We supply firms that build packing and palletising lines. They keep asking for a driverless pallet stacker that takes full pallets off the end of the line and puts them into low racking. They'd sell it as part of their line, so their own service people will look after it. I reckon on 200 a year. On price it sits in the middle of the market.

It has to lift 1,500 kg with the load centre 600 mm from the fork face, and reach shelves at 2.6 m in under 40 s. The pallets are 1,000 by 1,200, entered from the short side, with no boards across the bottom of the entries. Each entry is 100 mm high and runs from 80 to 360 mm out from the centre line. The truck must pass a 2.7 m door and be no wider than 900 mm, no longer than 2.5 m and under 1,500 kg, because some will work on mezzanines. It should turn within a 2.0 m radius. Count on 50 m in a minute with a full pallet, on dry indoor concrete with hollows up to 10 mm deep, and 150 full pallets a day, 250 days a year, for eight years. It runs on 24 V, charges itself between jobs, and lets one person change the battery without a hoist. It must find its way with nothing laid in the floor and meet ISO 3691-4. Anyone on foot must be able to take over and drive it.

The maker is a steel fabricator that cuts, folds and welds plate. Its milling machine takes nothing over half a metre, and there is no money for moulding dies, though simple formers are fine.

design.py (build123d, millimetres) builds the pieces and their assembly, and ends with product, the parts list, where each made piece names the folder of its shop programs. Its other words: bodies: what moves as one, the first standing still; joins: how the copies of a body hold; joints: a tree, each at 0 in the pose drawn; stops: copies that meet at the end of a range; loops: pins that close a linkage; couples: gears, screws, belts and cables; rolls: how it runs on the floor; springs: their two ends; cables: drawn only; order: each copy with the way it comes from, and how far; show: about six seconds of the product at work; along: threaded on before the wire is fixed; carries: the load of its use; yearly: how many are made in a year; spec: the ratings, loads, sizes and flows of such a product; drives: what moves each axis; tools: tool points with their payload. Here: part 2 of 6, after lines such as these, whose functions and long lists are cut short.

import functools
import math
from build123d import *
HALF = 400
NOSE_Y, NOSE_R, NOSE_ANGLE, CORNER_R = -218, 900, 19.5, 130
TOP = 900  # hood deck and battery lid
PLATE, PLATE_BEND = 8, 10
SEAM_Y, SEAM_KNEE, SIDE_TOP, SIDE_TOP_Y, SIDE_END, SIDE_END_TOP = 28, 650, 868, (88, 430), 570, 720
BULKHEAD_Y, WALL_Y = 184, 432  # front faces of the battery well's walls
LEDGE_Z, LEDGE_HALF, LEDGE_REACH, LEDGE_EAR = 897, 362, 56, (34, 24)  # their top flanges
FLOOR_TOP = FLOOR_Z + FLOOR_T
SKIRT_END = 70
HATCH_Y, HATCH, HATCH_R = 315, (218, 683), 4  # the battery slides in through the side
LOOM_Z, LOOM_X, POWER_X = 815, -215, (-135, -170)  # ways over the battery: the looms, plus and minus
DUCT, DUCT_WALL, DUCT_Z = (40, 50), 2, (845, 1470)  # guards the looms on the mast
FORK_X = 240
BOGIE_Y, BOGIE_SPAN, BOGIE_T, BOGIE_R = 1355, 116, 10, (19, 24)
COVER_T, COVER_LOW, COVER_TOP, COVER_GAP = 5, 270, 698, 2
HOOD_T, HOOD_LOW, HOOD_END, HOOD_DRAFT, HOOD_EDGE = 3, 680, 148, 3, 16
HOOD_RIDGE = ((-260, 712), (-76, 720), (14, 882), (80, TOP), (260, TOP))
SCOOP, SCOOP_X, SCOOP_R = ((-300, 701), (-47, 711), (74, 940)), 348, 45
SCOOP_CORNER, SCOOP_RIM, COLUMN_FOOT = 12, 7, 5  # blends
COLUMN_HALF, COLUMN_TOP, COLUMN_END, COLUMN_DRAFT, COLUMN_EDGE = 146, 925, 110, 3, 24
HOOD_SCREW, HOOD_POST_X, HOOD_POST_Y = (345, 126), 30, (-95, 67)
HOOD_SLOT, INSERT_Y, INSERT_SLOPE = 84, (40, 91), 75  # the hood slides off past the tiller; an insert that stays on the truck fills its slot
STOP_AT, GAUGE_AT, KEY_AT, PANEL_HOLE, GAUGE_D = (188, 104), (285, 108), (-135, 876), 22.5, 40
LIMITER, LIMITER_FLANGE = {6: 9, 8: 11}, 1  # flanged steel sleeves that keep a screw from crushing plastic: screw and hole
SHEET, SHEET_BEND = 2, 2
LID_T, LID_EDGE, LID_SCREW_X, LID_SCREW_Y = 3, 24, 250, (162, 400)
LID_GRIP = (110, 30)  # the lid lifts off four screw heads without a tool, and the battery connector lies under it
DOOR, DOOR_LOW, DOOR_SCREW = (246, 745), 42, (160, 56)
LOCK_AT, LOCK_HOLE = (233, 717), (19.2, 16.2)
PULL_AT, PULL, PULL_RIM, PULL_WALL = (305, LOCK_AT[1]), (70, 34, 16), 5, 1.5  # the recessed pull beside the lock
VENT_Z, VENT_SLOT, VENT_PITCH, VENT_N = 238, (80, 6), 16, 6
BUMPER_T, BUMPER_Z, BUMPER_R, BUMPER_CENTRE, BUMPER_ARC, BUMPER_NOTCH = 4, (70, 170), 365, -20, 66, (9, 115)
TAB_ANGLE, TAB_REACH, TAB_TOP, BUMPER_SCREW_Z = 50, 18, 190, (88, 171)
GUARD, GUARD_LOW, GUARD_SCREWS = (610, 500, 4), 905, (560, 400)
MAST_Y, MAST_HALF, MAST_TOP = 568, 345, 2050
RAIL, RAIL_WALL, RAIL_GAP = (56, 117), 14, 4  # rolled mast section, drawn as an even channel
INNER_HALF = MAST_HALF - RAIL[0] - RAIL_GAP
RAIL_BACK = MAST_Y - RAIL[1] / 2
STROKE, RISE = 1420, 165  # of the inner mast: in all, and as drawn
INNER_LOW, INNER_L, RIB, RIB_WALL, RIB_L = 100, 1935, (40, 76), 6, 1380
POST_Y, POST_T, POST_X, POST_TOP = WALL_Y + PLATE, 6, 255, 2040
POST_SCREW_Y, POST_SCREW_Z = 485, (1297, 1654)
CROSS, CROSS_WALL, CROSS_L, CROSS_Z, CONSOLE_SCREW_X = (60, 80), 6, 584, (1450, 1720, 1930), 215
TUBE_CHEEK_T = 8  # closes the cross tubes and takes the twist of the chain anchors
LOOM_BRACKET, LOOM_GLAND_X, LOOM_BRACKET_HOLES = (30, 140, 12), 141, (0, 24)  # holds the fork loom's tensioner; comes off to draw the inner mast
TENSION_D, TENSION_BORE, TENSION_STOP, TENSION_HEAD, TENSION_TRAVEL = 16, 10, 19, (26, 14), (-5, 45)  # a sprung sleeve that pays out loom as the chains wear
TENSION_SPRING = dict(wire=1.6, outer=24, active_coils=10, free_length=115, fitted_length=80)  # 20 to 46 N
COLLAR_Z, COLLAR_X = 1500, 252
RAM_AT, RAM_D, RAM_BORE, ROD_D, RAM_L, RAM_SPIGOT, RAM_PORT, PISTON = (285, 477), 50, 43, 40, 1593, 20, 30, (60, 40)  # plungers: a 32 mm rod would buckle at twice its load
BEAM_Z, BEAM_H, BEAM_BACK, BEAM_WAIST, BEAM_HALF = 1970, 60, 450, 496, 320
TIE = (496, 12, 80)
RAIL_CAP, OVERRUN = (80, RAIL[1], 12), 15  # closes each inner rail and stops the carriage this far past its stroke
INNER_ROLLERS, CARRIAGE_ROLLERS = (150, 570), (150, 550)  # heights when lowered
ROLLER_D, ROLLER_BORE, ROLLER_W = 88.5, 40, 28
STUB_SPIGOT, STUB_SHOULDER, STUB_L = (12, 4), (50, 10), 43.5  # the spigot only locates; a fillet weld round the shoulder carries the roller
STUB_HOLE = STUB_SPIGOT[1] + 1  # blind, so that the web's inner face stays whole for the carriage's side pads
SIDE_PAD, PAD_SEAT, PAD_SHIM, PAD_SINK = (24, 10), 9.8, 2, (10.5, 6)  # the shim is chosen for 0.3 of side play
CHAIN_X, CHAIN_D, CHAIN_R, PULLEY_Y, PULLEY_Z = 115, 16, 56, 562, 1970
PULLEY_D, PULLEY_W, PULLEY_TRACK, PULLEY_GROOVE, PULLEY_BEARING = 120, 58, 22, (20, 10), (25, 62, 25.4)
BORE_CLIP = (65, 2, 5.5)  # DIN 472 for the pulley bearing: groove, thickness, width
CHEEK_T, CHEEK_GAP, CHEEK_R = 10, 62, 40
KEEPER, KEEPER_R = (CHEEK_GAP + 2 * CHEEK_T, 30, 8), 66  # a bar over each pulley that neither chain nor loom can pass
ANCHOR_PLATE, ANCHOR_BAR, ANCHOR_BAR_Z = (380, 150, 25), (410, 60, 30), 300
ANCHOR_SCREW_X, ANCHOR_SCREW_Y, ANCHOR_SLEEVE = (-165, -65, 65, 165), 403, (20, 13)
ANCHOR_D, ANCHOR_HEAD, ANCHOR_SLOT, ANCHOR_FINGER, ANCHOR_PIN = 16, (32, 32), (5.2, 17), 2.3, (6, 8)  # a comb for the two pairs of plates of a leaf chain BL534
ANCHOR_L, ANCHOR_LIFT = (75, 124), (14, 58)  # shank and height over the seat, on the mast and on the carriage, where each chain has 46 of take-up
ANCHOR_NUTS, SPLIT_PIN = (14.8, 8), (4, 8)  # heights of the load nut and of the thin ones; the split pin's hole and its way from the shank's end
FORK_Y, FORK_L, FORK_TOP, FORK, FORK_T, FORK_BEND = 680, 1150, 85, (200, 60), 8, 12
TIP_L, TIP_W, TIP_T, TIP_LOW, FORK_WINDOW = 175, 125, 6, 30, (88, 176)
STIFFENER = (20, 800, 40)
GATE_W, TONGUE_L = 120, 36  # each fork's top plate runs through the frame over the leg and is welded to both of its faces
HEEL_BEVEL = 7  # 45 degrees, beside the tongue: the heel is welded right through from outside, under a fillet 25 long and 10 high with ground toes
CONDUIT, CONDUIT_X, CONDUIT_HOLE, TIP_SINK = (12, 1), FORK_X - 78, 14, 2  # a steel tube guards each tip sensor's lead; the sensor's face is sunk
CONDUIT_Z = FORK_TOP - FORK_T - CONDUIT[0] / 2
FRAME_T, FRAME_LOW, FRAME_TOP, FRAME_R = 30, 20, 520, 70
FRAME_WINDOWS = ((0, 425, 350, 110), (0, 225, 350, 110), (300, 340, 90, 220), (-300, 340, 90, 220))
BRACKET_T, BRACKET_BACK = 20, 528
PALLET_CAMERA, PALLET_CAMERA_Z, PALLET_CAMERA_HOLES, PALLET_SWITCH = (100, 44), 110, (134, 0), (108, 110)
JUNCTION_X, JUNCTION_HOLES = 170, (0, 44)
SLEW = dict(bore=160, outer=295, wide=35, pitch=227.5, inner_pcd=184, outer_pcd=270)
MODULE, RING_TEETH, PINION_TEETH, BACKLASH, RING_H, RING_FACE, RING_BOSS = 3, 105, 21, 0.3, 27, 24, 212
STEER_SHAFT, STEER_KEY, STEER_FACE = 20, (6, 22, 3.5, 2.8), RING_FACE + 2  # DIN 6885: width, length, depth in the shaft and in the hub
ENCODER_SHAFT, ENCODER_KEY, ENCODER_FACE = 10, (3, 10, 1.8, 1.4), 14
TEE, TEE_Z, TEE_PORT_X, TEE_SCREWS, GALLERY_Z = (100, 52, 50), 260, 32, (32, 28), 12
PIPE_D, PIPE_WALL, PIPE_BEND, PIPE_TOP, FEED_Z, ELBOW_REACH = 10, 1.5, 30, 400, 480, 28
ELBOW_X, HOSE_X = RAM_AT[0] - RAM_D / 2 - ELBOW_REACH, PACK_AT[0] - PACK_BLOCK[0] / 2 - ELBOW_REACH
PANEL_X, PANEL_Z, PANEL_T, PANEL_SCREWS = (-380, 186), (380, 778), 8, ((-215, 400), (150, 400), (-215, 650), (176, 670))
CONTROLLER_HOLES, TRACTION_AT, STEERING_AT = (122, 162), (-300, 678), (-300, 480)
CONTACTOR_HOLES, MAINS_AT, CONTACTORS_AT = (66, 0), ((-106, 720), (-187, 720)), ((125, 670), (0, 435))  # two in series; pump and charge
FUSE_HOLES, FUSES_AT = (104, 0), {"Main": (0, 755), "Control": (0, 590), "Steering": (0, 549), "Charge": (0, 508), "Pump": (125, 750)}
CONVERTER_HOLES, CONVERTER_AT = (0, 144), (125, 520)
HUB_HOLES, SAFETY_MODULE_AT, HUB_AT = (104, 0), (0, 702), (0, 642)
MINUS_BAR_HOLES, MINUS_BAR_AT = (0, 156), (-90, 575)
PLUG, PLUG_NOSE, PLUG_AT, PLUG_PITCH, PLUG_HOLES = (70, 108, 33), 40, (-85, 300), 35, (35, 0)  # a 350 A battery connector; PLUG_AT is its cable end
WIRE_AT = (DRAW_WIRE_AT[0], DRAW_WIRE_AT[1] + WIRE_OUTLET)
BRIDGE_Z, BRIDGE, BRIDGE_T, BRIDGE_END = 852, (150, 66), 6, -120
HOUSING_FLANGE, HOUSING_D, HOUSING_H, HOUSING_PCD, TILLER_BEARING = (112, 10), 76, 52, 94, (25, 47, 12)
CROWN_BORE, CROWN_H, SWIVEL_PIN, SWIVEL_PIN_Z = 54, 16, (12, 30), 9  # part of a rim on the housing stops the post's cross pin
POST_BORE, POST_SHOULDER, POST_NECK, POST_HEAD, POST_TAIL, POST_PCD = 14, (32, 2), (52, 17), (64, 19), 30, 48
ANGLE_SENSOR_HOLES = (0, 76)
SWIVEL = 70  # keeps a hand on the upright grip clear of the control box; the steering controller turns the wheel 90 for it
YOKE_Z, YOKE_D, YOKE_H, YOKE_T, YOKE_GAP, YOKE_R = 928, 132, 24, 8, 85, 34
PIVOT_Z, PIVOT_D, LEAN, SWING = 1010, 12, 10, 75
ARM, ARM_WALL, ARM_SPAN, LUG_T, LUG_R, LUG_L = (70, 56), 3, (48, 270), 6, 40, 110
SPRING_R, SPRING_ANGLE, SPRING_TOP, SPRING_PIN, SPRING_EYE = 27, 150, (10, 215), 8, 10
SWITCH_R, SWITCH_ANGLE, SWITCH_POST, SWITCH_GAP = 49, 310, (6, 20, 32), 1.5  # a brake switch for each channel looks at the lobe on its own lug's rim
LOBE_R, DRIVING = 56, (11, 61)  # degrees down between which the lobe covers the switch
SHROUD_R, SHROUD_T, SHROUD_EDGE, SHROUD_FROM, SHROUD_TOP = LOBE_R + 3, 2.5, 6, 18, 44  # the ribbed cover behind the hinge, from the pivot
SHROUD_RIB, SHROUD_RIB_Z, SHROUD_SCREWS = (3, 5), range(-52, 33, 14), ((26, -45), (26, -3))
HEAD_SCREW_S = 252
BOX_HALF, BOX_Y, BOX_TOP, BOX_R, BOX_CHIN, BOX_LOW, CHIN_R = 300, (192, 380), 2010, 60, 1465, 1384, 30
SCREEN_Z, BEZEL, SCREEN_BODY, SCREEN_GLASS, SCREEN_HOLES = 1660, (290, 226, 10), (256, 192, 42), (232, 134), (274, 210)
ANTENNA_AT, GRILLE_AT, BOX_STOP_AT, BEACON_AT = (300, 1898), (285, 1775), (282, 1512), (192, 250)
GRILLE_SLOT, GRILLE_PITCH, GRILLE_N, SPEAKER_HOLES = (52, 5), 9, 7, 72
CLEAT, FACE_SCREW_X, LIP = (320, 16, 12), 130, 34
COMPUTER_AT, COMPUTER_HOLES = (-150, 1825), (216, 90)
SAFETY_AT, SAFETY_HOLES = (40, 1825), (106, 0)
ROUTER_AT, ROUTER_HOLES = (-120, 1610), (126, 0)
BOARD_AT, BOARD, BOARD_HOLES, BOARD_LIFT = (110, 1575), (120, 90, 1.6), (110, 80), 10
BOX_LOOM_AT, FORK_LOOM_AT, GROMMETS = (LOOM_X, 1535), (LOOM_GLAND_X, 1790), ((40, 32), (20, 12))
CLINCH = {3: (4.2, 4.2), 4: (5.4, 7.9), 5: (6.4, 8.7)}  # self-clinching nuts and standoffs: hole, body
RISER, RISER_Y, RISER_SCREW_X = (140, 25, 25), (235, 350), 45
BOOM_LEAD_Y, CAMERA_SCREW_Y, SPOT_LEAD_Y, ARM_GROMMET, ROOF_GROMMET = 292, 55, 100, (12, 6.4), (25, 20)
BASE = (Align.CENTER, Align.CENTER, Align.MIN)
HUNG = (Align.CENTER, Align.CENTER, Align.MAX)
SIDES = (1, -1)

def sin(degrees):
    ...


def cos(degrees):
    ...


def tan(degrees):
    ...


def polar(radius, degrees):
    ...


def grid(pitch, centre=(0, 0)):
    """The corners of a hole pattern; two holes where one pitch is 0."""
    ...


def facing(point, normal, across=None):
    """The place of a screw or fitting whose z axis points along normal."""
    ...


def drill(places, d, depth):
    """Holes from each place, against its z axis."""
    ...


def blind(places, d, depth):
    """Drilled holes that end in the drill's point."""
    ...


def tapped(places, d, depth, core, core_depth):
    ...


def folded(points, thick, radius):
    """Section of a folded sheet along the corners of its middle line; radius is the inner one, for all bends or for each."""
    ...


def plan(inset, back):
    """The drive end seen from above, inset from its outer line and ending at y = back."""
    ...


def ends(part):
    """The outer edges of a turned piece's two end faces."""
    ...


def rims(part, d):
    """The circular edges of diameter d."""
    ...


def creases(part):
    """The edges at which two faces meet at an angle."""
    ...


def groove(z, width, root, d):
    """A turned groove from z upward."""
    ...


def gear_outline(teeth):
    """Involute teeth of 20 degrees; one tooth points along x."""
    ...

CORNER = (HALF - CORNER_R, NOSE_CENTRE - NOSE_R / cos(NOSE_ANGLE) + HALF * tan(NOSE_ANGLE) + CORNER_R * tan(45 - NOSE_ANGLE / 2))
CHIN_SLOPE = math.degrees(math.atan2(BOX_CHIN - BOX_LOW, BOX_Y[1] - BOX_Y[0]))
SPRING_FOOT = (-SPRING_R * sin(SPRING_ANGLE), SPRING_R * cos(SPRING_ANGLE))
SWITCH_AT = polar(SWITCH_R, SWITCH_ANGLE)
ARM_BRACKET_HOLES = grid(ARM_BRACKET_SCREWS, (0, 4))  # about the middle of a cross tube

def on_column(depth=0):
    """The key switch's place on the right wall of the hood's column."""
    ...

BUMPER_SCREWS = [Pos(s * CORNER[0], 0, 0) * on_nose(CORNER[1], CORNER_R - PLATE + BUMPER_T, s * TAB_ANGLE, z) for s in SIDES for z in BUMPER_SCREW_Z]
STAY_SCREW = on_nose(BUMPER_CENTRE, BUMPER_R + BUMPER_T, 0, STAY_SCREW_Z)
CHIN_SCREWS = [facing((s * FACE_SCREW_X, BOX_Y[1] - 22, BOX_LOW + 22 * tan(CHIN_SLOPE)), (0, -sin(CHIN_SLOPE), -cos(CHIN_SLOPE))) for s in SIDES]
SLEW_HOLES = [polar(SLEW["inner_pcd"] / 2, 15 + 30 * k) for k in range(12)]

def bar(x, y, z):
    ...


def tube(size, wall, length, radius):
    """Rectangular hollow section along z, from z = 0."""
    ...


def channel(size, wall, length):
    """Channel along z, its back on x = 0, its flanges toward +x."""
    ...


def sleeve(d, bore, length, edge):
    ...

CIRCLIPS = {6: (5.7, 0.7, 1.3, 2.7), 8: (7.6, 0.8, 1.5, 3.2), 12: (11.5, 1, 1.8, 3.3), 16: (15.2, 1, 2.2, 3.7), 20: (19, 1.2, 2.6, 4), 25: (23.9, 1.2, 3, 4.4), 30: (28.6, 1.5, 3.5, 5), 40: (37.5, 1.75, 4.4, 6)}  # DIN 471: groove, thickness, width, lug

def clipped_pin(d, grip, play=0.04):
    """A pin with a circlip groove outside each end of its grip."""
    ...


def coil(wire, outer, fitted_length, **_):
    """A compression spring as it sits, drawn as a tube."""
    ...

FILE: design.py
def hood_body(wall, below=0, beyond=0):
    """The hood as a solid, wall inside its outer face, carried on below its rim and beyond its back."""
    inset, low, end = PLATE + 1 + wall, HOOD_LOW - below, HOOD_END + beyond
    with BuildPart() as scoop:
        with BuildSketch(Plane.YZ):
            with BuildLine():
                FilletPolyline(*SCOOP, radius=SCOOP_R)
                Polyline(SCOOP[-1], (SCOOP[0][0], SCOOP[-1][1]), SCOOP[0])
            make_face()
            offset(amount=wall, kind=Kind.INTERSECTION)
        extrude(amount=HALF, both=True)
        with BuildSketch(Plane.XZ):
            with Locations((0, HOOD_LOW)):
                Trapezoid(2 * (SCOOP_X + wall), COLUMN_TOP - HOOD_LOW, 90 + HOOD_DRAFT, align=(Align.CENTER, Align.MIN))
        extrude(amount=HALF, both=True, mode=Mode.INTERSECT)
        fillet(scoop.edges().filter_by(lambda e: abs(e.center().X) > 1 and e.center().Y > SCOOP[0][0] + 1 and e.center().Z < TOP), SCOOP_CORNER + wall)
    with BuildPart() as column:
        with BuildSketch(Plane.XY.offset(low)):
            add(plan(inset + 2 - below * tan(COLUMN_DRAFT), COLUMN_END - wall + below * tan(COLUMN_DRAFT)))
            Rectangle(2 * (COLUMN_HALF - wall + below * tan(COLUMN_DRAFT)), 2 * HALF + 200, mode=Mode.INTERSECT)
        extrude(amount=COLUMN_TOP - wall - low, taper=COLUMN_DRAFT)
        fillet(column.edges().filter_by(lambda e: e.center().Z > low + 50), COLUMN_EDGE - wall)
    with BuildPart() as hood:
        with BuildSketch(Plane.XY.offset(low)):
            add(plan(inset - below * tan(HOOD_DRAFT), end + 40))
        extrude(amount=COLUMN_TOP + 20 - low, taper=HOOD_DRAFT)
        with BuildSketch(Plane.YZ):
            with BuildLine():
                FilletPolyline(*HOOD_RIDGE, radius=40)
                Polyline(HOOD_RIDGE[-1], (HOOD_RIDGE[-1][0], 0), (HOOD_RIDGE[0][0], 0), HOOD_RIDGE[0])
            make_face()
            offset(amount=-wall, kind=Kind.INTERSECTION)
        extrude(amount=HALF, both=True, mode=Mode.INTERSECT)
        crown = hood.faces().filter_by(lambda f: f.normal_at().Z > 0.3)
        fillet([e for f in crown for e in f.edges() if sum(e in g.edges() for g in crown) == 1 and e.center().Y < end + 20], HOOD_EDGE - wall)
        shown = lambda e: e.center().Z > low + 1 and e.center().Y < end + 20
        add(scoop.part, mode=Mode.SUBTRACT)
        fillet(creases(hood.part).filter_by(shown), SCOOP_RIM - wall)
        add(column.part)
        fillet(creases(hood.part).filter_by(shown), COLUMN_FOOT + wall)
        split(bisect_by=Plane.XZ.offset(-end), keep=Keep.TOP)
    return hood.part


@functools.cache
def make_hood():
    with BuildPart() as hood:
        add(hood_body(0))
        add(hood_body(HOOD_T, 10, 10), mode=Mode.SUBTRACT)
        with BuildSketch(Plane.XY.offset(COLUMN_TOP)):
            SlotCenterPoint((0, HOOD_END), (0, 0), HOOD_SLOT)
        extrude(amount=TOP - 2 * HOOD_T - COLUMN_TOP, mode=Mode.SUBTRACT)
        drill([Pos(s * HOOD_POST_X, HOOD_POST_Y[0], COLUMN_TOP + 1) for s in SIDES] + [Pos(s * HOOD_SCREW[0], HOOD_SCREW[1], TOP + 1) for s in SIDES], LIMITER[6], 10)
        drill([Pos(*STOP_AT, TOP + 1), on_column(-1)], PANEL_HOLE, 10)
        drill([Pos(*GAUGE_AT, TOP + 1)], GAUGE_D, 10)
    return hood.part


def make_hood_insert():
    high, low = COLUMN_TOP - HOOD_T / 2, TOP - HOOD_T / 2
    foot = INSERT_Y[1] + (high - low) / tan(INSERT_SLOPE)
    with BuildPart() as insert:
        with BuildSketch(Plane.YZ):
            add(folded([(INSERT_Y[0], high), (INSERT_Y[1], high), (foot, low), (HOOD_END, low)], HOOD_T, (COLUMN_EDGE - HOOD_T, COLUMN_FOOT)))
        extrude(amount=HOOD_SLOT / 2 - 1, both=True)
        drill([Pos(s * HOOD_POST_X, HOOD_POST_Y[1], COLUMN_TOP) for s in SIDES], LIMITER[6], HOOD_T)
    return insert.part


def make_lid():
    x, z = HALF - LID_T / 2, LEDGE_Z + LID_T / 2
    with BuildPart() as lid:
        with BuildSketch(Plane.XZ.offset(-HOOD_END - COVER_GAP)):
            add(folded([(-x, SIDE_TOP + 1), (-x, z), (x, z), (x, SIDE_TOP + 1)], LID_T, LID_EDGE))
        extrude(amount=HOOD_END + COVER_GAP - WALL_Y)
        drill([Pos(s * LID_SCREW_X, y, LEDGE_Z + LID_T) for s in SIDES for y in LID_SCREW_Y], 11, LID_T)
        with BuildSketch(Plane.XY.offset(LEDGE_Z)):
            with Locations((0, PLUG_AT[1])):
                SlotOverall(*LID_GRIP, rotation=90)
        extrude(amount=LID_T, mode=Mode.SUBTRACT)
    return lid.part


def make_door():
    with BuildPart() as door:
        with BuildSketch(Plane.YZ):
            with Locations((HATCH_Y, DOOR_LOW + DOOR[1] / 2)):
                RectangleRounded(*DOOR, 12)
            with Locations(grid((DOOR_SCREW[0], 0), (HATCH_Y, DOOR_SCREW[1]))):
                Circle(6.6 / 2, mode=Mode.SUBTRACT)
            with Locations((HATCH_Y, VENT_Z)):
                with GridLocations(0, VENT_PITCH, 1, VENT_N):
                    SlotOverall(*VENT_SLOT, mode=Mode.SUBTRACT)
            with Locations(LOCK_AT):
                add(lock_section(*LOCK_HOLE), mode=Mode.SUBTRACT)
            with Locations(PULL_AT):
                RectangleRounded(PULL[0] + 0.4, PULL[1] + 0.4, 6, mode=Mode.SUBTRACT)
        extrude(amount=SHEET / 2, both=True)
    return door.part


def lock_section(d, flats):
    with BuildSketch() as section:
        Circle(d / 2)
        Rectangle(d, flats, mode=Mode.INTERSECT)
    return section.sketch


def make_bumper():
    """A rolled band with a notch for the scanner; a tab at each end lies on the skirt's corner."""
    middle = BUMPER_R + BUMPER_T / 2
    apex = BUMPER_CENTRE - middle / cos(BUMPER_ARC)
    out, along = Vector(sin(TAB_ANGLE), -cos(TAB_ANGLE)), Vector(cos(TAB_ANGLE), sin(TAB_ANGLE))
    seat = Vector(CORNER) + out * (CORNER_R - PLATE + BUMPER_T / 2)
    knee = Vector(0, apex) + Vector(polar((seat - Vector(0, apex)).dot(out) / sin(TAB_ANGLE - BUMPER_ARC), BUMPER_ARC))
    end = seat + along * TAB_REACH
    with BuildPart() as bumper:
        with BuildSketch(Plane.XY.offset(BUMPER_Z[0])):
            add(folded([(-end.X, end.Y), (-knee.X, knee.Y), (0, apex), (knee.X, knee.Y), (end.X, end.Y)], BUMPER_T, (POST_T, BUMPER_R, POST_T)))
        extrude(amount=BUMPER_Z[1] - BUMPER_Z[0])
        with Locations([Pos(s * seat.X, seat.Y, BUMPER_Z[0]) * Rot(0, 0, s * TAB_ANGLE) for s in SIDES]):
            Box(2 * TAB_REACH, BUMPER_T, TAB_TOP - BUMPER_Z[0], align=BASE)
        with BuildSketch(Plane.XY.offset(BUMPER_NOTCH[1])):
            Polygon((0, BUMPER_CENTRE), *[(s * 2 * BUMPER_R * sin(BUMPER_NOTCH[0]), BUMPER_CENTRE - 2 * BUMPER_R * cos(BUMPER_NOTCH[0])) for s in (-1, 1)], align=None)
        extrude(amount=BUMPER_Z[1], mode=Mode.SUBTRACT)
        drill([p * Pos(0, 0, 1) for p in BUMPER_SCREWS + [STAY_SCREW]], 9, 10)
    return bumper.part


def make_bumper_top():
    """Closes one half of the bumper against the skirt."""
    with BuildPart() as top:
        with BuildSketch():
            with Locations((0, BUMPER_CENTRE)):
                Circle(BUMPER_R)
            with Locations((BUMPER_R * sin(BUMPER_NOTCH[0]) + 2, CORNER[1])):
                Rectangle(CORNER[0], HALF + 30, align=(Align.MIN, Align.MAX), mode=Mode.INTERSECT)
            add(plan(PLATE - COVER_GAP, SKIRT_END), mode=Mode.SUBTRACT)
        extrude(amount=BUMPER_T / 2, both=True)
    return top.part


def make_mast_guard():
    with BuildPart() as guard:
        with BuildSketch():
            RectangleRounded(*GUARD[:2], 10)
            with Locations(grid(GUARD_SCREWS)):
                Circle(LIMITER[6] / 2, mode=Mode.SUBTRACT)
        extrude(amount=GUARD[2])
    return guard.part


# Outer mast


def make_outer_rail():
    return channel(RAIL, RAIL_WALL, MAST_TOP - FLOOR_TOP)


def make_mast_post():
    """Folded angle that shields a ram and stiffens its rail; the origin is its outer corner at half height."""
    high, t = POST_TOP - FLOOR_TOP, POST_T / 2
    middle = FLOOR_TOP + high / 2
    with BuildPart() as post:
        with BuildSketch():
            add(folded([(POST_X - MAST_HALF, t), (-t, t), (-t, RAIL_BACK - POST_Y)], POST_T, PLATE))
        extrude(amount=high / 2, both=True)
        heights = [z - middle for _, z in grid((0, GUARD_SCREWS[1]), (0, GUARD_LOW + GUARD[1] / 2))]
        drill([facing((GUARD_SCREWS[0] / 2 - MAST_HALF, 0, s * z), (0, -1, 0)) for z in heights for s in SIDES], 6, POST_T)  # M6; the other pair serves the other side
        drill([facing((0, POST_SCREW_Y - POST_Y, s * (z - middle)), (1, 0, 0)) for z in POST_SCREW_Z for s in SIDES], 6, POST_T)  # M6, likewise
    return post.part


def make_ram_collar():
    """Steadies a ram inside its post; the origin is the ram's axis."""
    x0, x1, y0, y1 = COLLAR_X - RAM_AT[0], MAST_HALF - POST_T - RAM_AT[0], POST_Y + POST_T - RAM_AT[1], RAIL_BACK - 2 - RAM_AT[1]
    with BuildPart() as collar:
        with BuildSketch():
            Polygon((x0, y0), (x1 - 12, y0), (x1, y0 + 12), (x1, y1), (x0, y1), align=None)
            Circle(RAM_D / 2 + 0.3, mode=Mode.SUBTRACT)
        extrude(amount=POST_T / 2, both=True)
    return collar.part


SLEEVE_HOLES = [Pos(x, ANCHOR_SCREW_Y - POST_Y + CROSS[0] / 2, CROSS[1] / 2) for x in ANCHOR_SCREW_X]


def make_cross_tube():
    with BuildPart() as cross:
        with Locations(facing((-CROSS_L / 2, 0, 0), (1, 0, 0), (0, 1, 0))):
            add(tube(CROSS, CROSS_WALL, CROSS_L, 2 * CROSS_WALL))
        drill([facing((s * CONSOLE_SCREW_X, -CROSS[0] / 2, 0), (0, -1, 0)) for s in SIDES], 6, CROSS_WALL)  # M6
        drill([Pos(x, y, -CROSS[1] / 2) * Rot(180, 0, 0) for x, y in grid(LOOM_BRACKET_HOLES, (LOOM_GLAND_X, 0))], 6, CROSS_WALL)  # M6; one drilling serves all three tubes
        drill([facing((x, -CROSS[0] / 2, z), (0, -1, 0)) for x, z in ARM_BRACKET_HOLES], 8, CROSS_WALL)  # M8
        drill(SLEEVE_HOLES, ANCHOR_SLEEVE[1], CROSS[1])
        drill(SLEEVE_HOLES, ANCHOR_SLEEVE[0] + 0.5, CROSS_WALL)
    return cross.part


def make_anchor_sleeve():
    """Welded into the middle cross tube, so that a screw doesn't crush it."""
    with BuildPart() as piece:
        Cylinder(ANCHOR_SLEEVE[0] / 2, CROSS[1] - CROSS_WALL, align=BASE)
        Hole(ANCHOR_SLEEVE[1] / 2)
    return piece.part


def make_tube_cheek():
    return bar(TUBE_CHEEK_T, CROSS[0], CROSS_Z[-1] - CROSS_Z[0] + CROSS[1])


def make_loom_duct():
    return tube(DUCT, DUCT_WALL, DUCT_Z[1] - DUCT_Z[0], 2 * DUCT_WALL)


LOOM_BRACKET_SCREWS = grid(LOOM_BRACKET_HOLES, (0, POST_Y - CROSS[0] / 2 - PULLEY_Y + CHAIN_R))


def make_loom_bracket():
    """Reaches out from under the top cross tube; the origin is the tensioner's axis on its top."""
    with BuildPart() as bracket:
        with Locations((0, LOOM_BRACKET[0] / 2, 0)):
            Box(*LOOM_BRACKET, align=(Align.CENTER, Align.MAX, Align.MAX))
        Hole(TENSION_D / 2)
        with Locations(LOOM_BRACKET_SCREWS):
            Hole(6.6 / 2)
    return bracket.part


TENSION_SEAT = -LOOM_BRACKET[2] - TENSION_SPRING["fitted_length"]  # these from the bracket's top
TENSION_SHOULDER, TENSION_CLIP, TENSION_END = -LOOM_BRACKET[2] - TENSION_TRAVEL[1], -TENSION_TRAVEL[0], TENSION_SEAT - TENSION_HEAD[1]


def make_loom_sleeve():
    """Slides in the bracket; the gland in its head grips the loom, and the spring draws it down."""
    root, thick = CIRCLIPS[TENSION_D][:2]
    with BuildPart() as piece:
        add([ring(TENSION_HEAD[0], 0, TENSION_END, TENSION_SEAT), ring(TENSION_STOP, 0, TENSION_SEAT, TENSION_SHOULDER), ring(TENSION_D - 0.3, 0, TENSION_SHOULDER, TENSION_CLIP + 5)])
        chamfer(ends(piece.part), 0.5)
        groove(TENSION_CLIP, thick + 0.3, root, TENSION_D + 1)
        Hole(TENSION_BORE / 2)
        tapped([facing((0, 0, TENSION_END), (0, 0, -1))], 16, 10.5, 14.5, 13)  # M16 x 1.5
    return piece.part


def make_loom_spring():
    return coil(**TENSION_SPRING)


def make_anchor_plate():
    """Screwed under the middle cross tube; the origin lies between the anchors, on its top."""
    run = PULLEY_Y - CHAIN_R
    with BuildPart() as plate:
        with BuildSketch():
            with Locations((0, POST_Y - CROSS[0] + 4 - run)):
                RectangleRounded(*ANCHOR_PLATE[:2], 20, align=(Align.CENTER, Align.MIN))
            with Locations(grid((2 * CHAIN_X, 0))):
                Circle(17 / 2, mode=Mode.SUBTRACT)
            with Locations([(x, ANCHOR_SCREW_Y - run) for x in ANCHOR_SCREW_X]):
                Circle(12 / 2, mode=Mode.SUBTRACT)  # M12
        extrude(amount=-ANCHOR_PLATE[2])
    return plate.part


# Inner mast


def make_inner_rail():
    with BuildPart() as rail:
        add(channel(RAIL, RAIL_WALL, INNER_L))
        blind([facing((0, 0, z - INNER_LOW), (-1, 0, 0)) for z in INNER_ROLLERS], STUB_SPIGOT[0], STUB_HOLE)
    return rail.part


def make_rail_rib():
    """Welded back to back on an inner rail, which makes an H of it."""
    return channel(RIB, RIB_WALL, RIB_L)


def make_head_beam():
    """The rams push on its ends and the pulleys hang on its waist; the origin lies between the rods."""
    back, waist, front = (y - RAM_AT[1] for y in (BEAM_BACK, BEAM_WAIST, RAIL_BACK))
    with BuildPart() as beam:
        with BuildSketch():
            with BuildLine():
                half = Polyline((0, back), (BEAM_HALF, back), (BEAM_HALF, front - 8), (INNER_HALF + 4, front - 8), (INNER_HALF - 4, front), (INNER_HALF - RAIL[0] - 14, front), (INNER_HALF - RAIL[0] - 44, waist), (0, waist))
                mirror(half, Plane.YZ)
            make_face()
            with Locations(grid((2 * RAM_AT[0], 0))):
                Circle(21 / 2, mode=Mode.SUBTRACT)
        extrude(amount=BEAM_H)
    return beam.part


def make_mast_tie():
    return bar(*TIE)


def make_rail_cap():
    return bar(*RAIL_CAP)


def make_chain_keeper():
    return bar(*KEEPER)


def make_pulley_cheek():
    """Hooks under the head beam; the origin is the pulley's axis."""
    back, waist = BEAM_BACK + 10 - PULLEY_Y, BEAM_WAIST - PULLEY_Y
    low, top = BEAM_Z - PULLEY_Z, KEEPER_R
    with BuildPart() as cheek:
        with BuildSketch(Plane.YZ) as outline:
            Polygon((back, low), (back, -CHEEK_R), (CHEEK_R, -CHEEK_R), (CHEEK_R, top), (waist, top), (waist, low), align=None)
            fillet(outline.vertices().group_by(Axis.X)[-1], CHEEK_R - 5)
            Circle(PULLEY_BEARING[0] / 2, mode=Mode.SUBTRACT)
        extrude(amount=CHEEK_T / 2, both=True)
    return cheek.part


def make_roller_stub():
    seat = STUB_SHOULDER[1] + ROLLER_W
    with BuildPart() as stub:
        Cylinder(STUB_SPIGOT[0] / 2 - 0.05, STUB_SPIGOT[1], align=HUNG)
        Cylinder(STUB_SHOULDER[0] / 2, STUB_SHOULDER[1], align=BASE)
        Cylinder(ROLLER_BORE / 2 + 0.005, STUB_L, align=BASE)
        chamfer(ends(stub.part), 1)
        groove(seat, CIRCLIPS[ROLLER_BORE][1] + 0.1, CIRCLIPS[ROLLER_BORE][0], ROLLER_BORE + 1)
        drill([Pos(0, 0, STUB_L)], SIDE_PAD[0], PAD_SEAT)
        tapped([Pos(0, 0, STUB_L - PAD_SEAT)], 5, 12, 4.2, 16)  # M5
    return stub.part


def make_side_pad():
    """Takes the side thrust on the rail's web."""
    with BuildPart() as pad:
        Cylinder(SIDE_PAD[0] / 2 - 0.1, SIDE_PAD[1], align=BASE)
        chamfer(ends(pad.part), 0.8)
        Hole(5.5 / 2)
        drill([Pos(0, 0, SIDE_PAD[1])], *PAD_SINK)
    return pad.part


PULLEY_SEAT = PULLEY_BEARING[1] - 0.02  # N7


def make_pulley():
    """A track for the leaf chain between two grooves for looms."""
    with BuildPart() as pulley:
        Cylinder(PULLEY_D / 2, PULLEY_W)
        chamfer(ends(pulley.part), 1)
        groove(-PULLEY_TRACK / 2, PULLEY_TRACK, 2 * CHAIN_R - CHAIN_D - 0.4, PULLEY_D + 1)
        for s in SIDES:
            groove(s * PULLEY_GROOVE[0] - PULLEY_GROOVE[1] / 2, PULLEY_GROOVE[1], 2 * CHAIN_R - PULLEY_GROOVE[1] + 1, PULLEY_D + 1)
        Hole(PULLEY_BEARING[1] / 2 - 3)
        drill([Pos(0, 0, PULLEY_W / 2)], PULLEY_SEAT, (PULLEY_W + PULLEY_BEARING[2]) / 2)
        chamfer(rims(pulley.part, PULLEY_SEAT).sort_by(Axis.Z)[-1], 1)
        with Locations((0, 0, PULLEY_BEARING[2] / 2)):
            Cylinder(BORE_CLIP[0] / 2, BORE_CLIP[1] + 0.15, align=BASE, mode=Mode.SUBTRACT)
    return pulley.part


PULLEY_GRIP = CHEEK_GAP + 2 * CHEEK_T + 0.4
PULLEY_SPACER_L = (CHEEK_GAP - PULLEY_BEARING[2]) / 2 - 0.1


def make_pulley_pin():
    """Ground g6 and pushed in by hand: the inner ring stands still under its load and needs no press."""
    return clipped_pin(PULLEY_BEARING[0], PULLEY_GRIP, 0.02)


def make_pulley_spacer():
    return sleeve(PULLEY_BEARING[0] + 8, PULLEY_BEARING[0] + 0.3, PULLEY_SPACER_L, 0.5)


def anchor(length):
    """A combed head on z = 0 over an M16 shank, drilled for a split pin."""
    wide, deep = ANCHOR_SLOT
    with BuildPart() as piece:
        Cylinder(ANCHOR_D / 2, length, align=HUNG)
        Cylinder(ANCHOR_HEAD[0] / 2, ANCHOR_HEAD[1], align=BASE)
        chamfer(ends(piece.part), 1.5)
        groove(-4, 4, ANCHOR_D - 3, ANCHOR_D + 1)  # thread relief
        with Locations([(s * (ANCHOR_FINGER + wide) / 2, 0, ANCHOR_HEAD[1]) for s in SIDES]):
            Box(wide, ANCHOR_HEAD[0], deep, align=HUNG, mode=Mode.SUBTRACT)
        drill([facing((ANCHOR_HEAD[0], 0, ANCHOR_HEAD[1] - ANCHOR_PIN[1]), (1, 0, 0))], ANCHOR_PIN[0], 2 * ANCHOR_HEAD[0])
        drill([facing((ANCHOR_D, 0, SPLIT_PIN[1] - length), (1, 0, 0))], SPLIT_PIN[0], 2 * ANCHOR_D)
    return piece.part


def make_fixed_anchor():
    return anchor(ANCHOR_L[0])


def make_chain_anchor():
    return anchor(ANCHOR_L[1])


def make_tee_block():
    """Shares the oil between the rams; its back lies on y = 0."""
    port_y = RAM_AT[1] - POST_Y
    with BuildPart() as block:
        Box(*TEE, align=(Align.CENTER, Align.MIN, Align.MIN))
        ports = [Pos(x, port_y, TEE[2]) for x in (-TEE_PORT_X, 0, TEE_PORT_X)]
        tapped(ports, 14, 15, 12.5, 21)  # ISO 9974 ports, M14 x 1.5
        blind(ports, 6, TEE[2] - GALLERY_Z)
        tapped([facing((TEE[0] / 2, port_y, GALLERY_Z), (1, 0, 0))], 10, 10, 9, TEE[0] / 2 + TEE_PORT_X + 4)  # the gallery, plugged M10 x 1
        tapped([facing((s * TEE_SCREWS[0] / 2, 0, TEE_SCREWS[1]), (0, -1, 0)) for s in SIDES], 8, 15, 6.8, 20)
    return block.part


PIPE_ENDS = (TEE_Z + TEE[2] + 14, FLOOR_TOP + RAM_PORT + 22, LOOM_Z - 22)  # in the tee's unions, at the rams, at the rear wall


def bent_pipe(*corners):
    """Hydraulic tube through corners in x and z; it starts upright."""
    with BuildPart() as pipe:
        with BuildLine(Plane.XZ) as path:
            FilletPolyline(*corners, radius=PIPE_BEND)
        with BuildSketch(Plane.XY.offset(corners[0][1])):
            with Locations((corners[0][0], 0)):
                Circle(PIPE_D / 2)
                Circle(PIPE_D / 2 - PIPE_WALL, mode=Mode.SUBTRACT)
        sweep(path=path.line)
    return pipe.part


def make_ram_pipe():
    return bent_pipe((TEE_PORT_X, PIPE_ENDS[0]), (TEE_PORT_X, PIPE_TOP), (ELBOW_X, PIPE_TOP), (ELBOW_X, PIPE_ENDS[1]))


def make_feed_pipe():
    """From the tee up to the elbow in the rear wall, clear of the mast tie."""
    return bent_pipe((0, PIPE_ENDS[0]), (0, FEED_Z), (HOSE_X, FEED_Z), (HOSE_X, PIPE_ENDS[2]))


# Carriage and forks


def make_fork_frame():
    """Its load face lies on y = 0; the legs pass through the two gates."""
    with BuildPart() as frame:
        with BuildSketch(Plane.XZ) as outline:
            with Locations((0, FRAME_LOW)):
                Rectangle(2 * HALF, FRAME_TOP - FRAME_LOW, align=(Align.CENTER, Align.MIN))
            fillet(outline.vertices().group_by(Axis.Y)[-1], FRAME_R)
            with Locations(grid((2 * FORK_X, 0), (0, FORK_TOP))):
                Rectangle(GATE_W, FORK_TOP, align=(Align.CENTER, Align.MAX), mode=Mode.SUBTRACT)
            for x, z, wide, high in FRAME_WINDOWS:
                with Locations((x, z)):
                    RectangleRounded(wide, high, 30, mode=Mode.SUBTRACT)
            with Locations((0, PALLET_CAMERA_Z)):
                RectangleRounded(PALLET_CAMERA[0] + 6, PALLET_CAMERA[1] + 6, 10, mode=Mode.SUBTRACT)
        extrude(amount=FRAME_T)
        tapped([facing((x, -FRAME_T, z), (0, -1, 0)) for x, z in grid(PALLET_CAMERA_HOLES, (0, PALLET_CAMERA_Z))], 6, 15, 5, 20)  # M6
        drill([facing((PALLET_SWITCH[0], 0, PALLET_SWITCH[1]), (0, 1, 0))], 18, FRAME_T)  # M18 x 1
        drill([facing((s * CONDUIT_X, 0, CONDUIT_Z), (0, 1, 0)) for s in SIDES], CONDUIT_HOLE, FRAME_T)
    return frame.part


def make_roller_bracket():
    front, low, top = FORK_Y - FRAME_T - MAST_Y, CARRIAGE_ROLLERS[0] - 45, INNER_LOW + INNER_L - STROKE - OVERRUN
    back = BRACKET_BACK - MAST_Y
    with BuildPart() as bracket:
        with BuildSketch(Plane.YZ) as outline:
            Polygon((back, low), (front, low), (front, FRAME_TOP - 10), (-back, top), (back, top), align=None)
            fillet(outline.vertices().group_by(Axis.X)[0], 20)
            with Locations([(0, z) for z in CARRIAGE_ROLLERS]):
                Circle(STUB_SPIGOT[0] / 2, mode=Mode.SUBTRACT)
        extrude(amount=BRACKET_T / 2, both=True)
    return bracket.part


ANCHOR_BAR_Y = FORK_Y - FRAME_T - ANCHOR_BAR[1] / 2


def make_anchor_bar():
    with BuildPart() as piece:
        Box(*ANCHOR_BAR, align=BASE)
        with Locations(grid((2 * CHAIN_X, 0), (0, PULLEY_Y + CHAIN_R - ANCHOR_BAR_Y))):
            Hole(17 / 2)
        tapped([Pos(x, y, ANCHOR_BAR[2]) for x, y in grid(JUNCTION_HOLES, (JUNCTION_X, 0))] + [facing((WIRE_AT[0], WIRE_AT[1] - ANCHOR_BAR_Y, 0), (0, 0, -1))], 5, 12, 4.2, 16)  # M5
    return piece.part


def make_fork():
    """An upturned channel; the origin lies at the middle of its heel's top edge."""
    x, t, shank = FORK[0] / 2 - FORK_T / 2, FORK_T / 2, FORK_L - TIP_L
    flat = FORK[0] / 2 - FORK_T - FORK_BEND
    with BuildPart() as fork:
        with BuildSketch(Plane.XZ):
            add(folded([(-x, -FORK[1]), (-x, -t), (x, -t), (x, -FORK[1])], FORK_T, FORK_BEND))
        extrude(amount=-shank)
        heel = fork.edges().group_by(Axis.Y)[0]
        chamfer(heel.filter_by(lambda e: e.center().Z > -FORK_T + 1 or abs(e.center().X) > x + 1), HEEL_BEVEL)
        with BuildSketch() as tip:
            with BuildLine():
                half = Polyline((0, shank), (flat - t, shank), (flat - t, shank + FORK_T), (FORK[0] / 2 - 2, shank + FORK_T), (TIP_W / 2, FORK_L), (0, FORK_L))
                mirror(half, Plane.YZ)
            make_face()
            fillet(tip.vertices().group_by(Axis.Y)[-1].filter_by(lambda v: abs(v.X) > 1), TIP_T + PLATE)
        extrude(amount=-FORK_T)
        with BuildSketch():
            with Locations((0, BOGIE_Y - FORK_Y)):
                RectangleRounded(*FORK_WINDOW, 8)
        extrude(amount=-FORK_T, mode=Mode.SUBTRACT)
        with Locations((0, HEEL_BEVEL, 0)):
            Box(GATE_W - 1, HEEL_BEVEL + TONGUE_L, FORK_T, align=(Align.CENTER, Align.MAX, Align.MAX))
    return fork.part


TIP_SENSOR_Z = (TIP_LOW + FORK_TOP - FORK_T) / 2

def make_fork_nose():
    """A strap under the tapered tip, with the eye of a sensor; the origin lies on the floor under the tip."""
    t = TIP_T / 2
    x0, x1 = FORK[0] / 2 - t - 1, TIP_W / 2 - t
    with BuildPart() as nose:
        with BuildSketch(Plane.XY.offset(TIP_LOW)):
            add(folded([(-x0, 1 - TIP_L), (-x1, -t), (x1, -t), (x0, 1 - TIP_L)], TIP_T, PLATE))
        extrude(amount=FORK_TOP - FORK_T - TIP_LOW)
        drill([facing((0, 0, TIP_SENSOR_Z), (0, 1, 0))], 18, TIP_T)  # M18 x 1
    return nose.part


def make_fork_stiffener():
    return bar(*STIFFENER)


def make_fork_conduit():
    return ring(CONDUIT[0], CONDUIT[0] - 2 * CONDUIT[1], 0, FORK_L - TIP_L)


# Steering gears


def make_ring_gear():
    with BuildPart() as gear:
        with BuildSketch():
            add(gear_outline(RING_TEETH))
        extrude(amount=RING_FACE)
        Cylinder(RING_BOSS / 2, RING_H, align=BASE)  # bears on the inner ring only
        Hole(SLEW["bore"] / 2)
        chamfer(rims(gear.part, SLEW["bore"]), 1)
        with Locations(SLEW_HOLES):
            Hole(11 / 2)
    return gear.part


def keyed_pinion(bore, key, face):
    with BuildPart() as pinion:
        with BuildSketch():
            add(gear_outline(PINION_TEETH))
            Circle(bore / 2, mode=Mode.SUBTRACT)
            Rectangle(bore / 2 + key[3], key[0], align=(Align.MIN, Align.CENTER), mode=Mode.SUBTRACT)  # DIN 6885 keyway
        extrude(amount=face)
    return pinion.part


def make_steering_pinion():
    return keyed_pinion(STEER_SHAFT, STEER_KEY, STEER_FACE)


def make_encoder_pinion():
    """Keyed, and clamped to the shaft's shoulder by a washer and an end screw."""
    return keyed_pinion(ENCODER_SHAFT, ENCODER_KEY, ENCODER_FACE)


PANEL_UNITS = [(CONTROLLER_HOLES, (TRACTION_AT, STEERING_AT)), (CONTACTOR_HOLES, MAINS_AT + CONTACTORS_AT), (FUSE_HOLES, FUSES_AT.values()), (CONVERTER_HOLES, (CONVERTER_AT,)),
               (HUB_HOLES, (SAFETY_MODULE_AT, HUB_AT)), (MINUS_BAR_HOLES, (MINUS_BAR_AT,))]
PANEL_HOLES = [hole for pitch, places in PANEL_UNITS for at in places for hole in grid(pitch, at)]


def make_controller_panel():
    with BuildPart() as panel:
        with BuildSketch(Plane.XZ):
            with Locations((sum(PANEL_X) / 2, sum(PANEL_Z) / 2)):
                RectangleRounded(PANEL_X[1] - PANEL_X[0], PANEL_Z[1] - PANEL_Z[0], 8)
            with Locations(PANEL_SCREWS):
                Circle(9 / 2, mode=Mode.SUBTRACT)
            with Locations(PANEL_HOLES):
                Circle(5 / 2, mode=Mode.SUBTRACT)  # M5
        extrude(amount=PANEL_T)
    return panel.part


# Tiller


def make_tiller_bridge():
    """Reaches from the bulkhead over the motor; the origin is the steering axis on its top."""
    x, t = BRIDGE[0] / 2 - BRIDGE_T / 2, BRIDGE_T / 2
    with BuildPart() as bridge:
        with BuildSketch(Plane.XZ.offset(-BRIDGE_END)):
            add(folded([(-x, -BRIDGE[1]), (-x, -t), (x, -t), (x, -BRIDGE[1])], BRIDGE_T, PLATE))
        extrude(amount=BRIDGE_END - BULKHEAD_Y)
        drill([Pos()], TILLER_BEARING[1] + 1, BRIDGE_T)
        drill([Pos(*polar(HOUSING_PCD / 2, a), 0) for a in (45, 135, 225, 315)] + [Pos(s * HOOD_POST_X, y, 0) for y in HOOD_POST_Y for s in SIDES], 6, BRIDGE_T)  # M6
        drill([Pos(x, y, 0) for x, y in grid(ANGLE_SENSOR_HOLES)], 4, BRIDGE_T)  # M4
    return bridge.part


TILLER_SEAT = TILLER_BEARING[1] - 0.02  # N7
CROWN_APEX = SWIVEL_PIN[0] / 2 / sin(SWIVEL)  # where the planes of the two stop faces meet


def make_tiller_housing():
    _, seat, wide = TILLER_BEARING
    top = HOUSING_H + CROWN_H
    with BuildPart() as housing:
        Cylinder(HOUSING_FLANGE[0] / 2, HOUSING_FLANGE[1], align=BASE)
        Cylinder(HOUSING_D / 2, top, align=BASE)
        chamfer(ends(housing.part), 1)
        Hole(seat / 2 - 3)
        drill([Pos(0, 0, top)], CROWN_BORE, CROWN_H)
        drill([Pos(0, 0, HOUSING_H), Pos(0, 0, wide)], TILLER_SEAT, wide)
        chamfer([rims(housing.part, TILLER_SEAT).sort_by(Axis.Z)[k] for k in (0, -1)], 0.5)
        with BuildSketch(Plane.XY.offset(HOUSING_H)):
            Polygon((0, CROWN_APEX), *[(HOUSING_D * sin(a), CROWN_APEX - HOUSING_D * cos(a)) for a in (-SWIVEL, 0, SWIVEL)], align=None)
        extrude(amount=CROWN_H, mode=Mode.SUBTRACT)
        drill([Pos(*polar(HOUSING_PCD / 2, a), HOUSING_FLANGE[1]) for a in (45, 135, 225, 315)], 6.6, HOUSING_FLANGE[1])
    return housing.part


def make_tiller_post():
    """Hollow for the tiller's lead; z = 0 is the shoulder on the upper bearing."""
    d = TILLER_BEARING[0]
    with BuildPart() as post:
        Cylinder(d / 2 + 0.004, HOUSING_H + POST_TAIL, align=HUNG)
        Cylinder(POST_SHOULDER[0] / 2, POST_SHOULDER[1], align=BASE)
        with Locations((0, 0, POST_SHOULDER[1])):
            Cylinder(POST_NECK[0] / 2, POST_NECK[1] - POST_SHOULDER[1], align=BASE)
        with Locations((0, 0, POST_NECK[1])):
            Cylinder(POST_HEAD[0] / 2, POST_HEAD[1], align=BASE)
        chamfer(ends(post.part), 1)
        groove(-HOUSING_H - CIRCLIPS[d][1] - 0.1, CIRCLIPS[d][1] + 0.1, CIRCLIPS[d][0], d + 1)
        Hole(POST_BORE / 2)
        tapped([Pos(*polar(POST_PCD / 2, a), POST_NECK[1] + POST_HEAD[1]) for a in (45, 135, 225, 315)], 8, 12, 6.8, 15)  # M8
        drill([facing((0, -POST_NECK[0] / 2, SWIVEL_PIN_Z), (0, -1, 0))], SWIVEL_PIN[0], POST_NECK[0] / 2)
    return post.part


POST_Z = BRIDGE_Z + HOUSING_H
YOKE_SEAT = POST_Z + POST_NECK[1] + POST_HEAD[1] - YOKE_Z


def make_yoke_base():
    """A ribbed collar that caps the hood's opening."""
    with BuildPart() as base:
        Cylinder(YOKE_D / 2, YOKE_H, align=BASE)
        chamfer(ends(base.part), 1.5)
        for z in (6, 14):
            groove(z, 4, YOKE_D - 6, YOKE_D + 1)
        drill([Pos(0, 0, YOKE_SEAT)], POST_HEAD[0] + 0.2, YOKE_SEAT)
        Hole(22 / 2)
        with PolarLocations(POST_PCD / 2, 4, 45):
            Hole(9 / 2)
    return base.part


def make_yoke_cheek():
    with BuildPart() as cheek:
        with BuildSketch(Plane.YZ):
            Circle(YOKE_R)
            Rectangle(2 * YOKE_R, PIVOT_Z - YOKE_Z - YOKE_H, align=(Align.CENTER, Align.MAX))
            Circle(PIVOT_D / 2, mode=Mode.SUBTRACT)
            with Locations(SPRING_FOOT):
                Circle(SPRING_PIN / 2, mode=Mode.SUBTRACT)
            with Locations(*SHROUD_SCREWS):
                Circle(4 / 2, mode=Mode.SUBTRACT)  # M4
        extrude(amount=YOKE_T / 2, both=True)
    return cheek.part


def shroud_body(grow):
    """The room round the hinge, grown on all sides."""
    with BuildPart() as room:
        with BuildSketch(Plane.YZ):
            SlotCenterPoint((0, -SHROUD_R), (0, 0), 2 * (SHROUD_R + grow))
        extrude(amount=YOKE_GAP / 2 + YOKE_T + grow, both=True)
        fillet([e for f in room.faces().filter_by(Plane.YZ) for e in f.edges()], SHROUD_EDGE + grow)
    return room.part


def make_hinge_cover():
    """Keeps fingers from the lobes and the brake switches; the origin is the pivot."""
    proud, high = SHROUD_RIB
    with BuildPart() as cover:
        with Locations([(0, 0, z) for z in SHROUD_RIB_Z]):
            Box(YOKE_D, 2 * YOKE_D, high)
        add(shroud_body(SHROUD_T + proud), mode=Mode.INTERSECT)
        add(shroud_body(SHROUD_T))
        add(shroud_body(0), mode=Mode.SUBTRACT)
        with Locations((0, SHROUD_FROM, SHROUD_TOP)):
            Box(YOKE_D, YOKE_D, PIVOT_Z + SHROUD_TOP - YOKE_Z - YOKE_H - 1, align=(Align.CENTER, Align.MIN, Align.MAX), mode=Mode.INTERSECT)
        drill([facing((YOKE_D / 2, *at), (1, 0, 0)) for at in SHROUD_SCREWS], 4.5, YOKE_D)
    return cover.part


def make_arm_lug():
    """The gas spring's lower pin runs in its slot and ends the swing both ways; the lobe leaves the brake switch free when upright and when right down."""
    with BuildPart() as lug:
        with BuildSketch(Plane.YZ) as outline:
            Circle(LUG_R)
            RectangleRounded(ARM[1] - 16, LUG_L, 8, align=(Align.CENTER, Align.MIN))
            fillet(outline.vertices().filter_by(lambda v: 0 < v.Y < LUG_R), 30)
            with BuildLine():
                rim = CenterArc((0, 0), LOBE_R, SWITCH_ANGLE - LEAN - DRIVING[1], DRIVING[1] - DRIVING[0])
                Polyline(rim @ 1, (0, 0), rim @ 0)
            make_face()
            Circle(PIVOT_D / 2 + 1, mode=Mode.SUBTRACT)
            SlotArc(Edge.make_circle(SPRING_R, start_angle=90 + SPRING_ANGLE - LEAN - SWING + 0.4, end_angle=90 + SPRING_ANGLE - LEAN - 0.4), SPRING_PIN + 0.4, mode=Mode.SUBTRACT)
        extrude(amount=LUG_T / 2, both=True)
    return lug.part


def make_switch_post():
    """Stands on the yoke's base, on z = 0."""
    with BuildPart() as post:
        Box(*SWITCH_POST, align=BASE)
        drill([facing((SWITCH_POST[0] / 2, 0, PIVOT_Z + SWITCH_AT[1] - YOKE_Z - YOKE_H), (1, 0, 0))], 8, SWITCH_POST[0])  # M8 x 1
    return post.part


def make_tiller_arm():
    """z runs along the arm from its pivot."""
    with BuildPart() as arm:
        with Locations((0, 0, ARM_SPAN[0])):
            add(tube(ARM, ARM_WALL, ARM_SPAN[1] - ARM_SPAN[0], 2 * ARM_WALL))
        drill([facing((ARM[0], *SPRING_TOP), (1, 0, 0))], SPRING_PIN, 2 * ARM[0])
        drill([facing((ARM[0], 0, HEAD_SCREW_S), (1, 0, 0))], 6.6, 2 * ARM[0])
    return arm.part


YOKE_GRIP, ARM_GRIP = YOKE_GAP + 2 * YOKE_T + 0.4, ARM[0] + 0.4
SPACER_L = (ARM[0] - 2 * ARM_WALL - SPRING_EYE) / 2 - 0.3


def make_pivot_pin():
    return clipped_pin(PIVOT_D, YOKE_GRIP)


def make_stop_pin():
    return clipped_pin(SPRING_PIN, YOKE_GRIP)


def make_spring_pin():
    return clipped_pin(SPRING_PIN, ARM_GRIP)


def make_spring_spacer():
    return sleeve(12, SPRING_PIN + 0.2, SPACER_L, 0.3)


# Control box


def box_front(inset):
    """The control box seen from the tiller, inset from its outer line."""
    with BuildSketch() as outline:
        with Locations((0, BOX_TOP - inset)):
            Rectangle(2 * (BOX_HALF - inset), BOX_TOP - BOX_LOW + 40, align=(Align.CENTER, Align.MAX))
        fillet(outline.vertices().group_by(Axis.Y)[-1], BOX_R - inset)
    return outline.sketch


def on_side(side, at, depth=0):
    """A place on the control box's right (1) or left (-1) wall."""
    return facing((side * (BOX_HALF - depth), *at), (side, 0, 0), (0, side, 0))


FACE_SCREWS = [Pos(s * FACE_SCREW_X, BOX_Y[0] + SHEET + CLEAT[1] / 2, BOX_TOP) for s in SIDES]
CONSOLE_HOLES = [(s * CONSOLE_SCREW_X, z) for s in SIDES for z in CROSS_Z]
BOX_UNIT_HOLES = grid(COMPUTER_HOLES, COMPUTER_AT) + grid(SAFETY_HOLES, SAFETY_AT) + grid(ROUTER_HOLES, ROUTER_AT)
ARM_BRACKET_PLACES = [(x, CROSS_Z[-1] + z) for x, z in ARM_BRACKET_HOLES]
RISER_SCREWS = [Pos(s * RISER_SCREW_X, y, BOX_TOP) for s in SIDES for y in RISER_Y]


def make_box_wrap():
    """The orange top and sides."""
    with BuildPart() as wrap:
        with BuildSketch(Plane.XZ):
            add(box_front(0))
            add(box_front(SHEET), mode=Mode.SUBTRACT)
        extrude(amount=-BOX_Y[1])
        with BuildSketch(Plane.YZ) as side:
            Polygon((BOX_Y[0], BOX_TOP + 1), (BOX_Y[0], BOX_CHIN), (BOX_Y[1], BOX_LOW), (BOX_Y[1], BOX_TOP + 1), align=None)
            fillet(side.vertices().sort_by(Axis.Y)[1], CHIN_R + SHEET)
        extrude(amount=BOX_HALF, both=True, mode=Mode.INTERSECT)
        drill([on_side(s, BOX_STOP_AT) for s in SIDES] + [on_side(1, ANTENNA_AT), Pos(*BEACON_AT, BOX_TOP)], PANEL_HOLE, SHEET)
        drill([Pos(0, BOOM_LEAD_Y, BOX_TOP)], ROOF_GROMMET[0], SHEET)
        drill(RISER_SCREWS, 6.6, SHEET)
        drill(FACE_SCREWS, 5.5, SHEET)
        drill([on_side(1, at) for at in grid((SPEAKER_HOLES, SPEAKER_HOLES), GRILLE_AT)], 4.5, SHEET)
        with BuildSketch(Plane.YZ.offset(BOX_HALF)):
            with Locations(GRILLE_AT):
                with GridLocations(0, GRILLE_PITCH, 1, GRILLE_N):
                    SlotOverall(*GRILLE_SLOT)
        extrude(amount=-SHEET, mode=Mode.SUBTRACT)
    return wrap.part


def chin_line(y, inset):
    """Height of the box's sloping floor at y, inset from its underside."""
    return BOX_LOW + (BOX_Y[1] - y) * tan(CHIN_SLOPE) + inset / cos(CHIN_SLOPE)


def make_box_back():
    y, tip = BOX_Y[1] - SHEET / 2, BOX_Y[1] - LIP
    with BuildPart() as back:
        with BuildSketch(Plane.YZ):
            add(folded([(y, BOX_TOP), (y, chin_line(y, 1.5 * SHEET)), (tip, chin_line(tip, 1.5 * SHEET))], SHEET, SHEET_BEND))
        extrude(amount=BOX_HALF, both=True)
        with BuildSketch(Plane.XZ):
            add(box_front(SHEET))
        extrude(amount=-2 * BOX_Y[1], mode=Mode.INTERSECT)
        for holes, d in ((CONSOLE_HOLES, 7), (ARM_BRACKET_PLACES, 9), (BOX_UNIT_HOLES, CLINCH[4][0]), (grid(BOARD_HOLES, BOARD_AT), CLINCH[3][0]), ([BOX_LOOM_AT], GROMMETS[0][0]), ([FORK_LOOM_AT], GROMMETS[1][0])):
            drill([facing((x, BOX_Y[1], z), (0, 1, 0)) for x, z in holes], d, SHEET)
        drill(CHIN_SCREWS, CLINCH[5][0], 3 * SHEET)
    return back.part


def make_box_face():
    """The black front and floor."""
    y, end = BOX_Y[0] + SHEET / 2, BOX_Y[1] - 2
    with BuildPart() as face:
        with BuildSketch(Plane.YZ):
            add(folded([(y, BOX_TOP), (y, chin_line(y, SHEET / 2)), (end, chin_line(end, SHEET / 2))], SHEET, CHIN_R))
        extrude(amount=BOX_HALF, both=True)
        with BuildSketch(Plane.XZ):
            add(box_front(SHEET + 0.6))
        extrude(amount=-2 * BOX_Y[1], mode=Mode.INTERSECT)
        with BuildSketch(Plane.XZ.offset(-BOX_Y[0])):
            with Locations((0, SCREEN_Z)):
                RectangleRounded(SCREEN_BODY[0] + 1, SCREEN_BODY[1] + 1, 2)
                with Locations(grid(SCREEN_HOLES)):
                    Circle(4.5 / 2)
        extrude(amount=-SHEET, mode=Mode.SUBTRACT)
        drill(CHIN_SCREWS, 5.5, SHEET)
    return face.part


def make_face_cleat():
    with BuildPart() as cleat:
        Box(*CLEAT, align=HUNG)
        with Locations(grid((2 * FACE_SCREW_X, 0))):
            Hole(5 / 2)  # M5
    return cleat.part


def make_io_board():
    with BuildPart() as board:
        with BuildSketch():
            RectangleRounded(*BOARD[:2], 3)
            with Locations(grid(BOARD_HOLES)):
                Circle(3.2 / 2, mode=Mode.SUBTRACT)
        extrude(amount=BOARD[2])
    return board.part
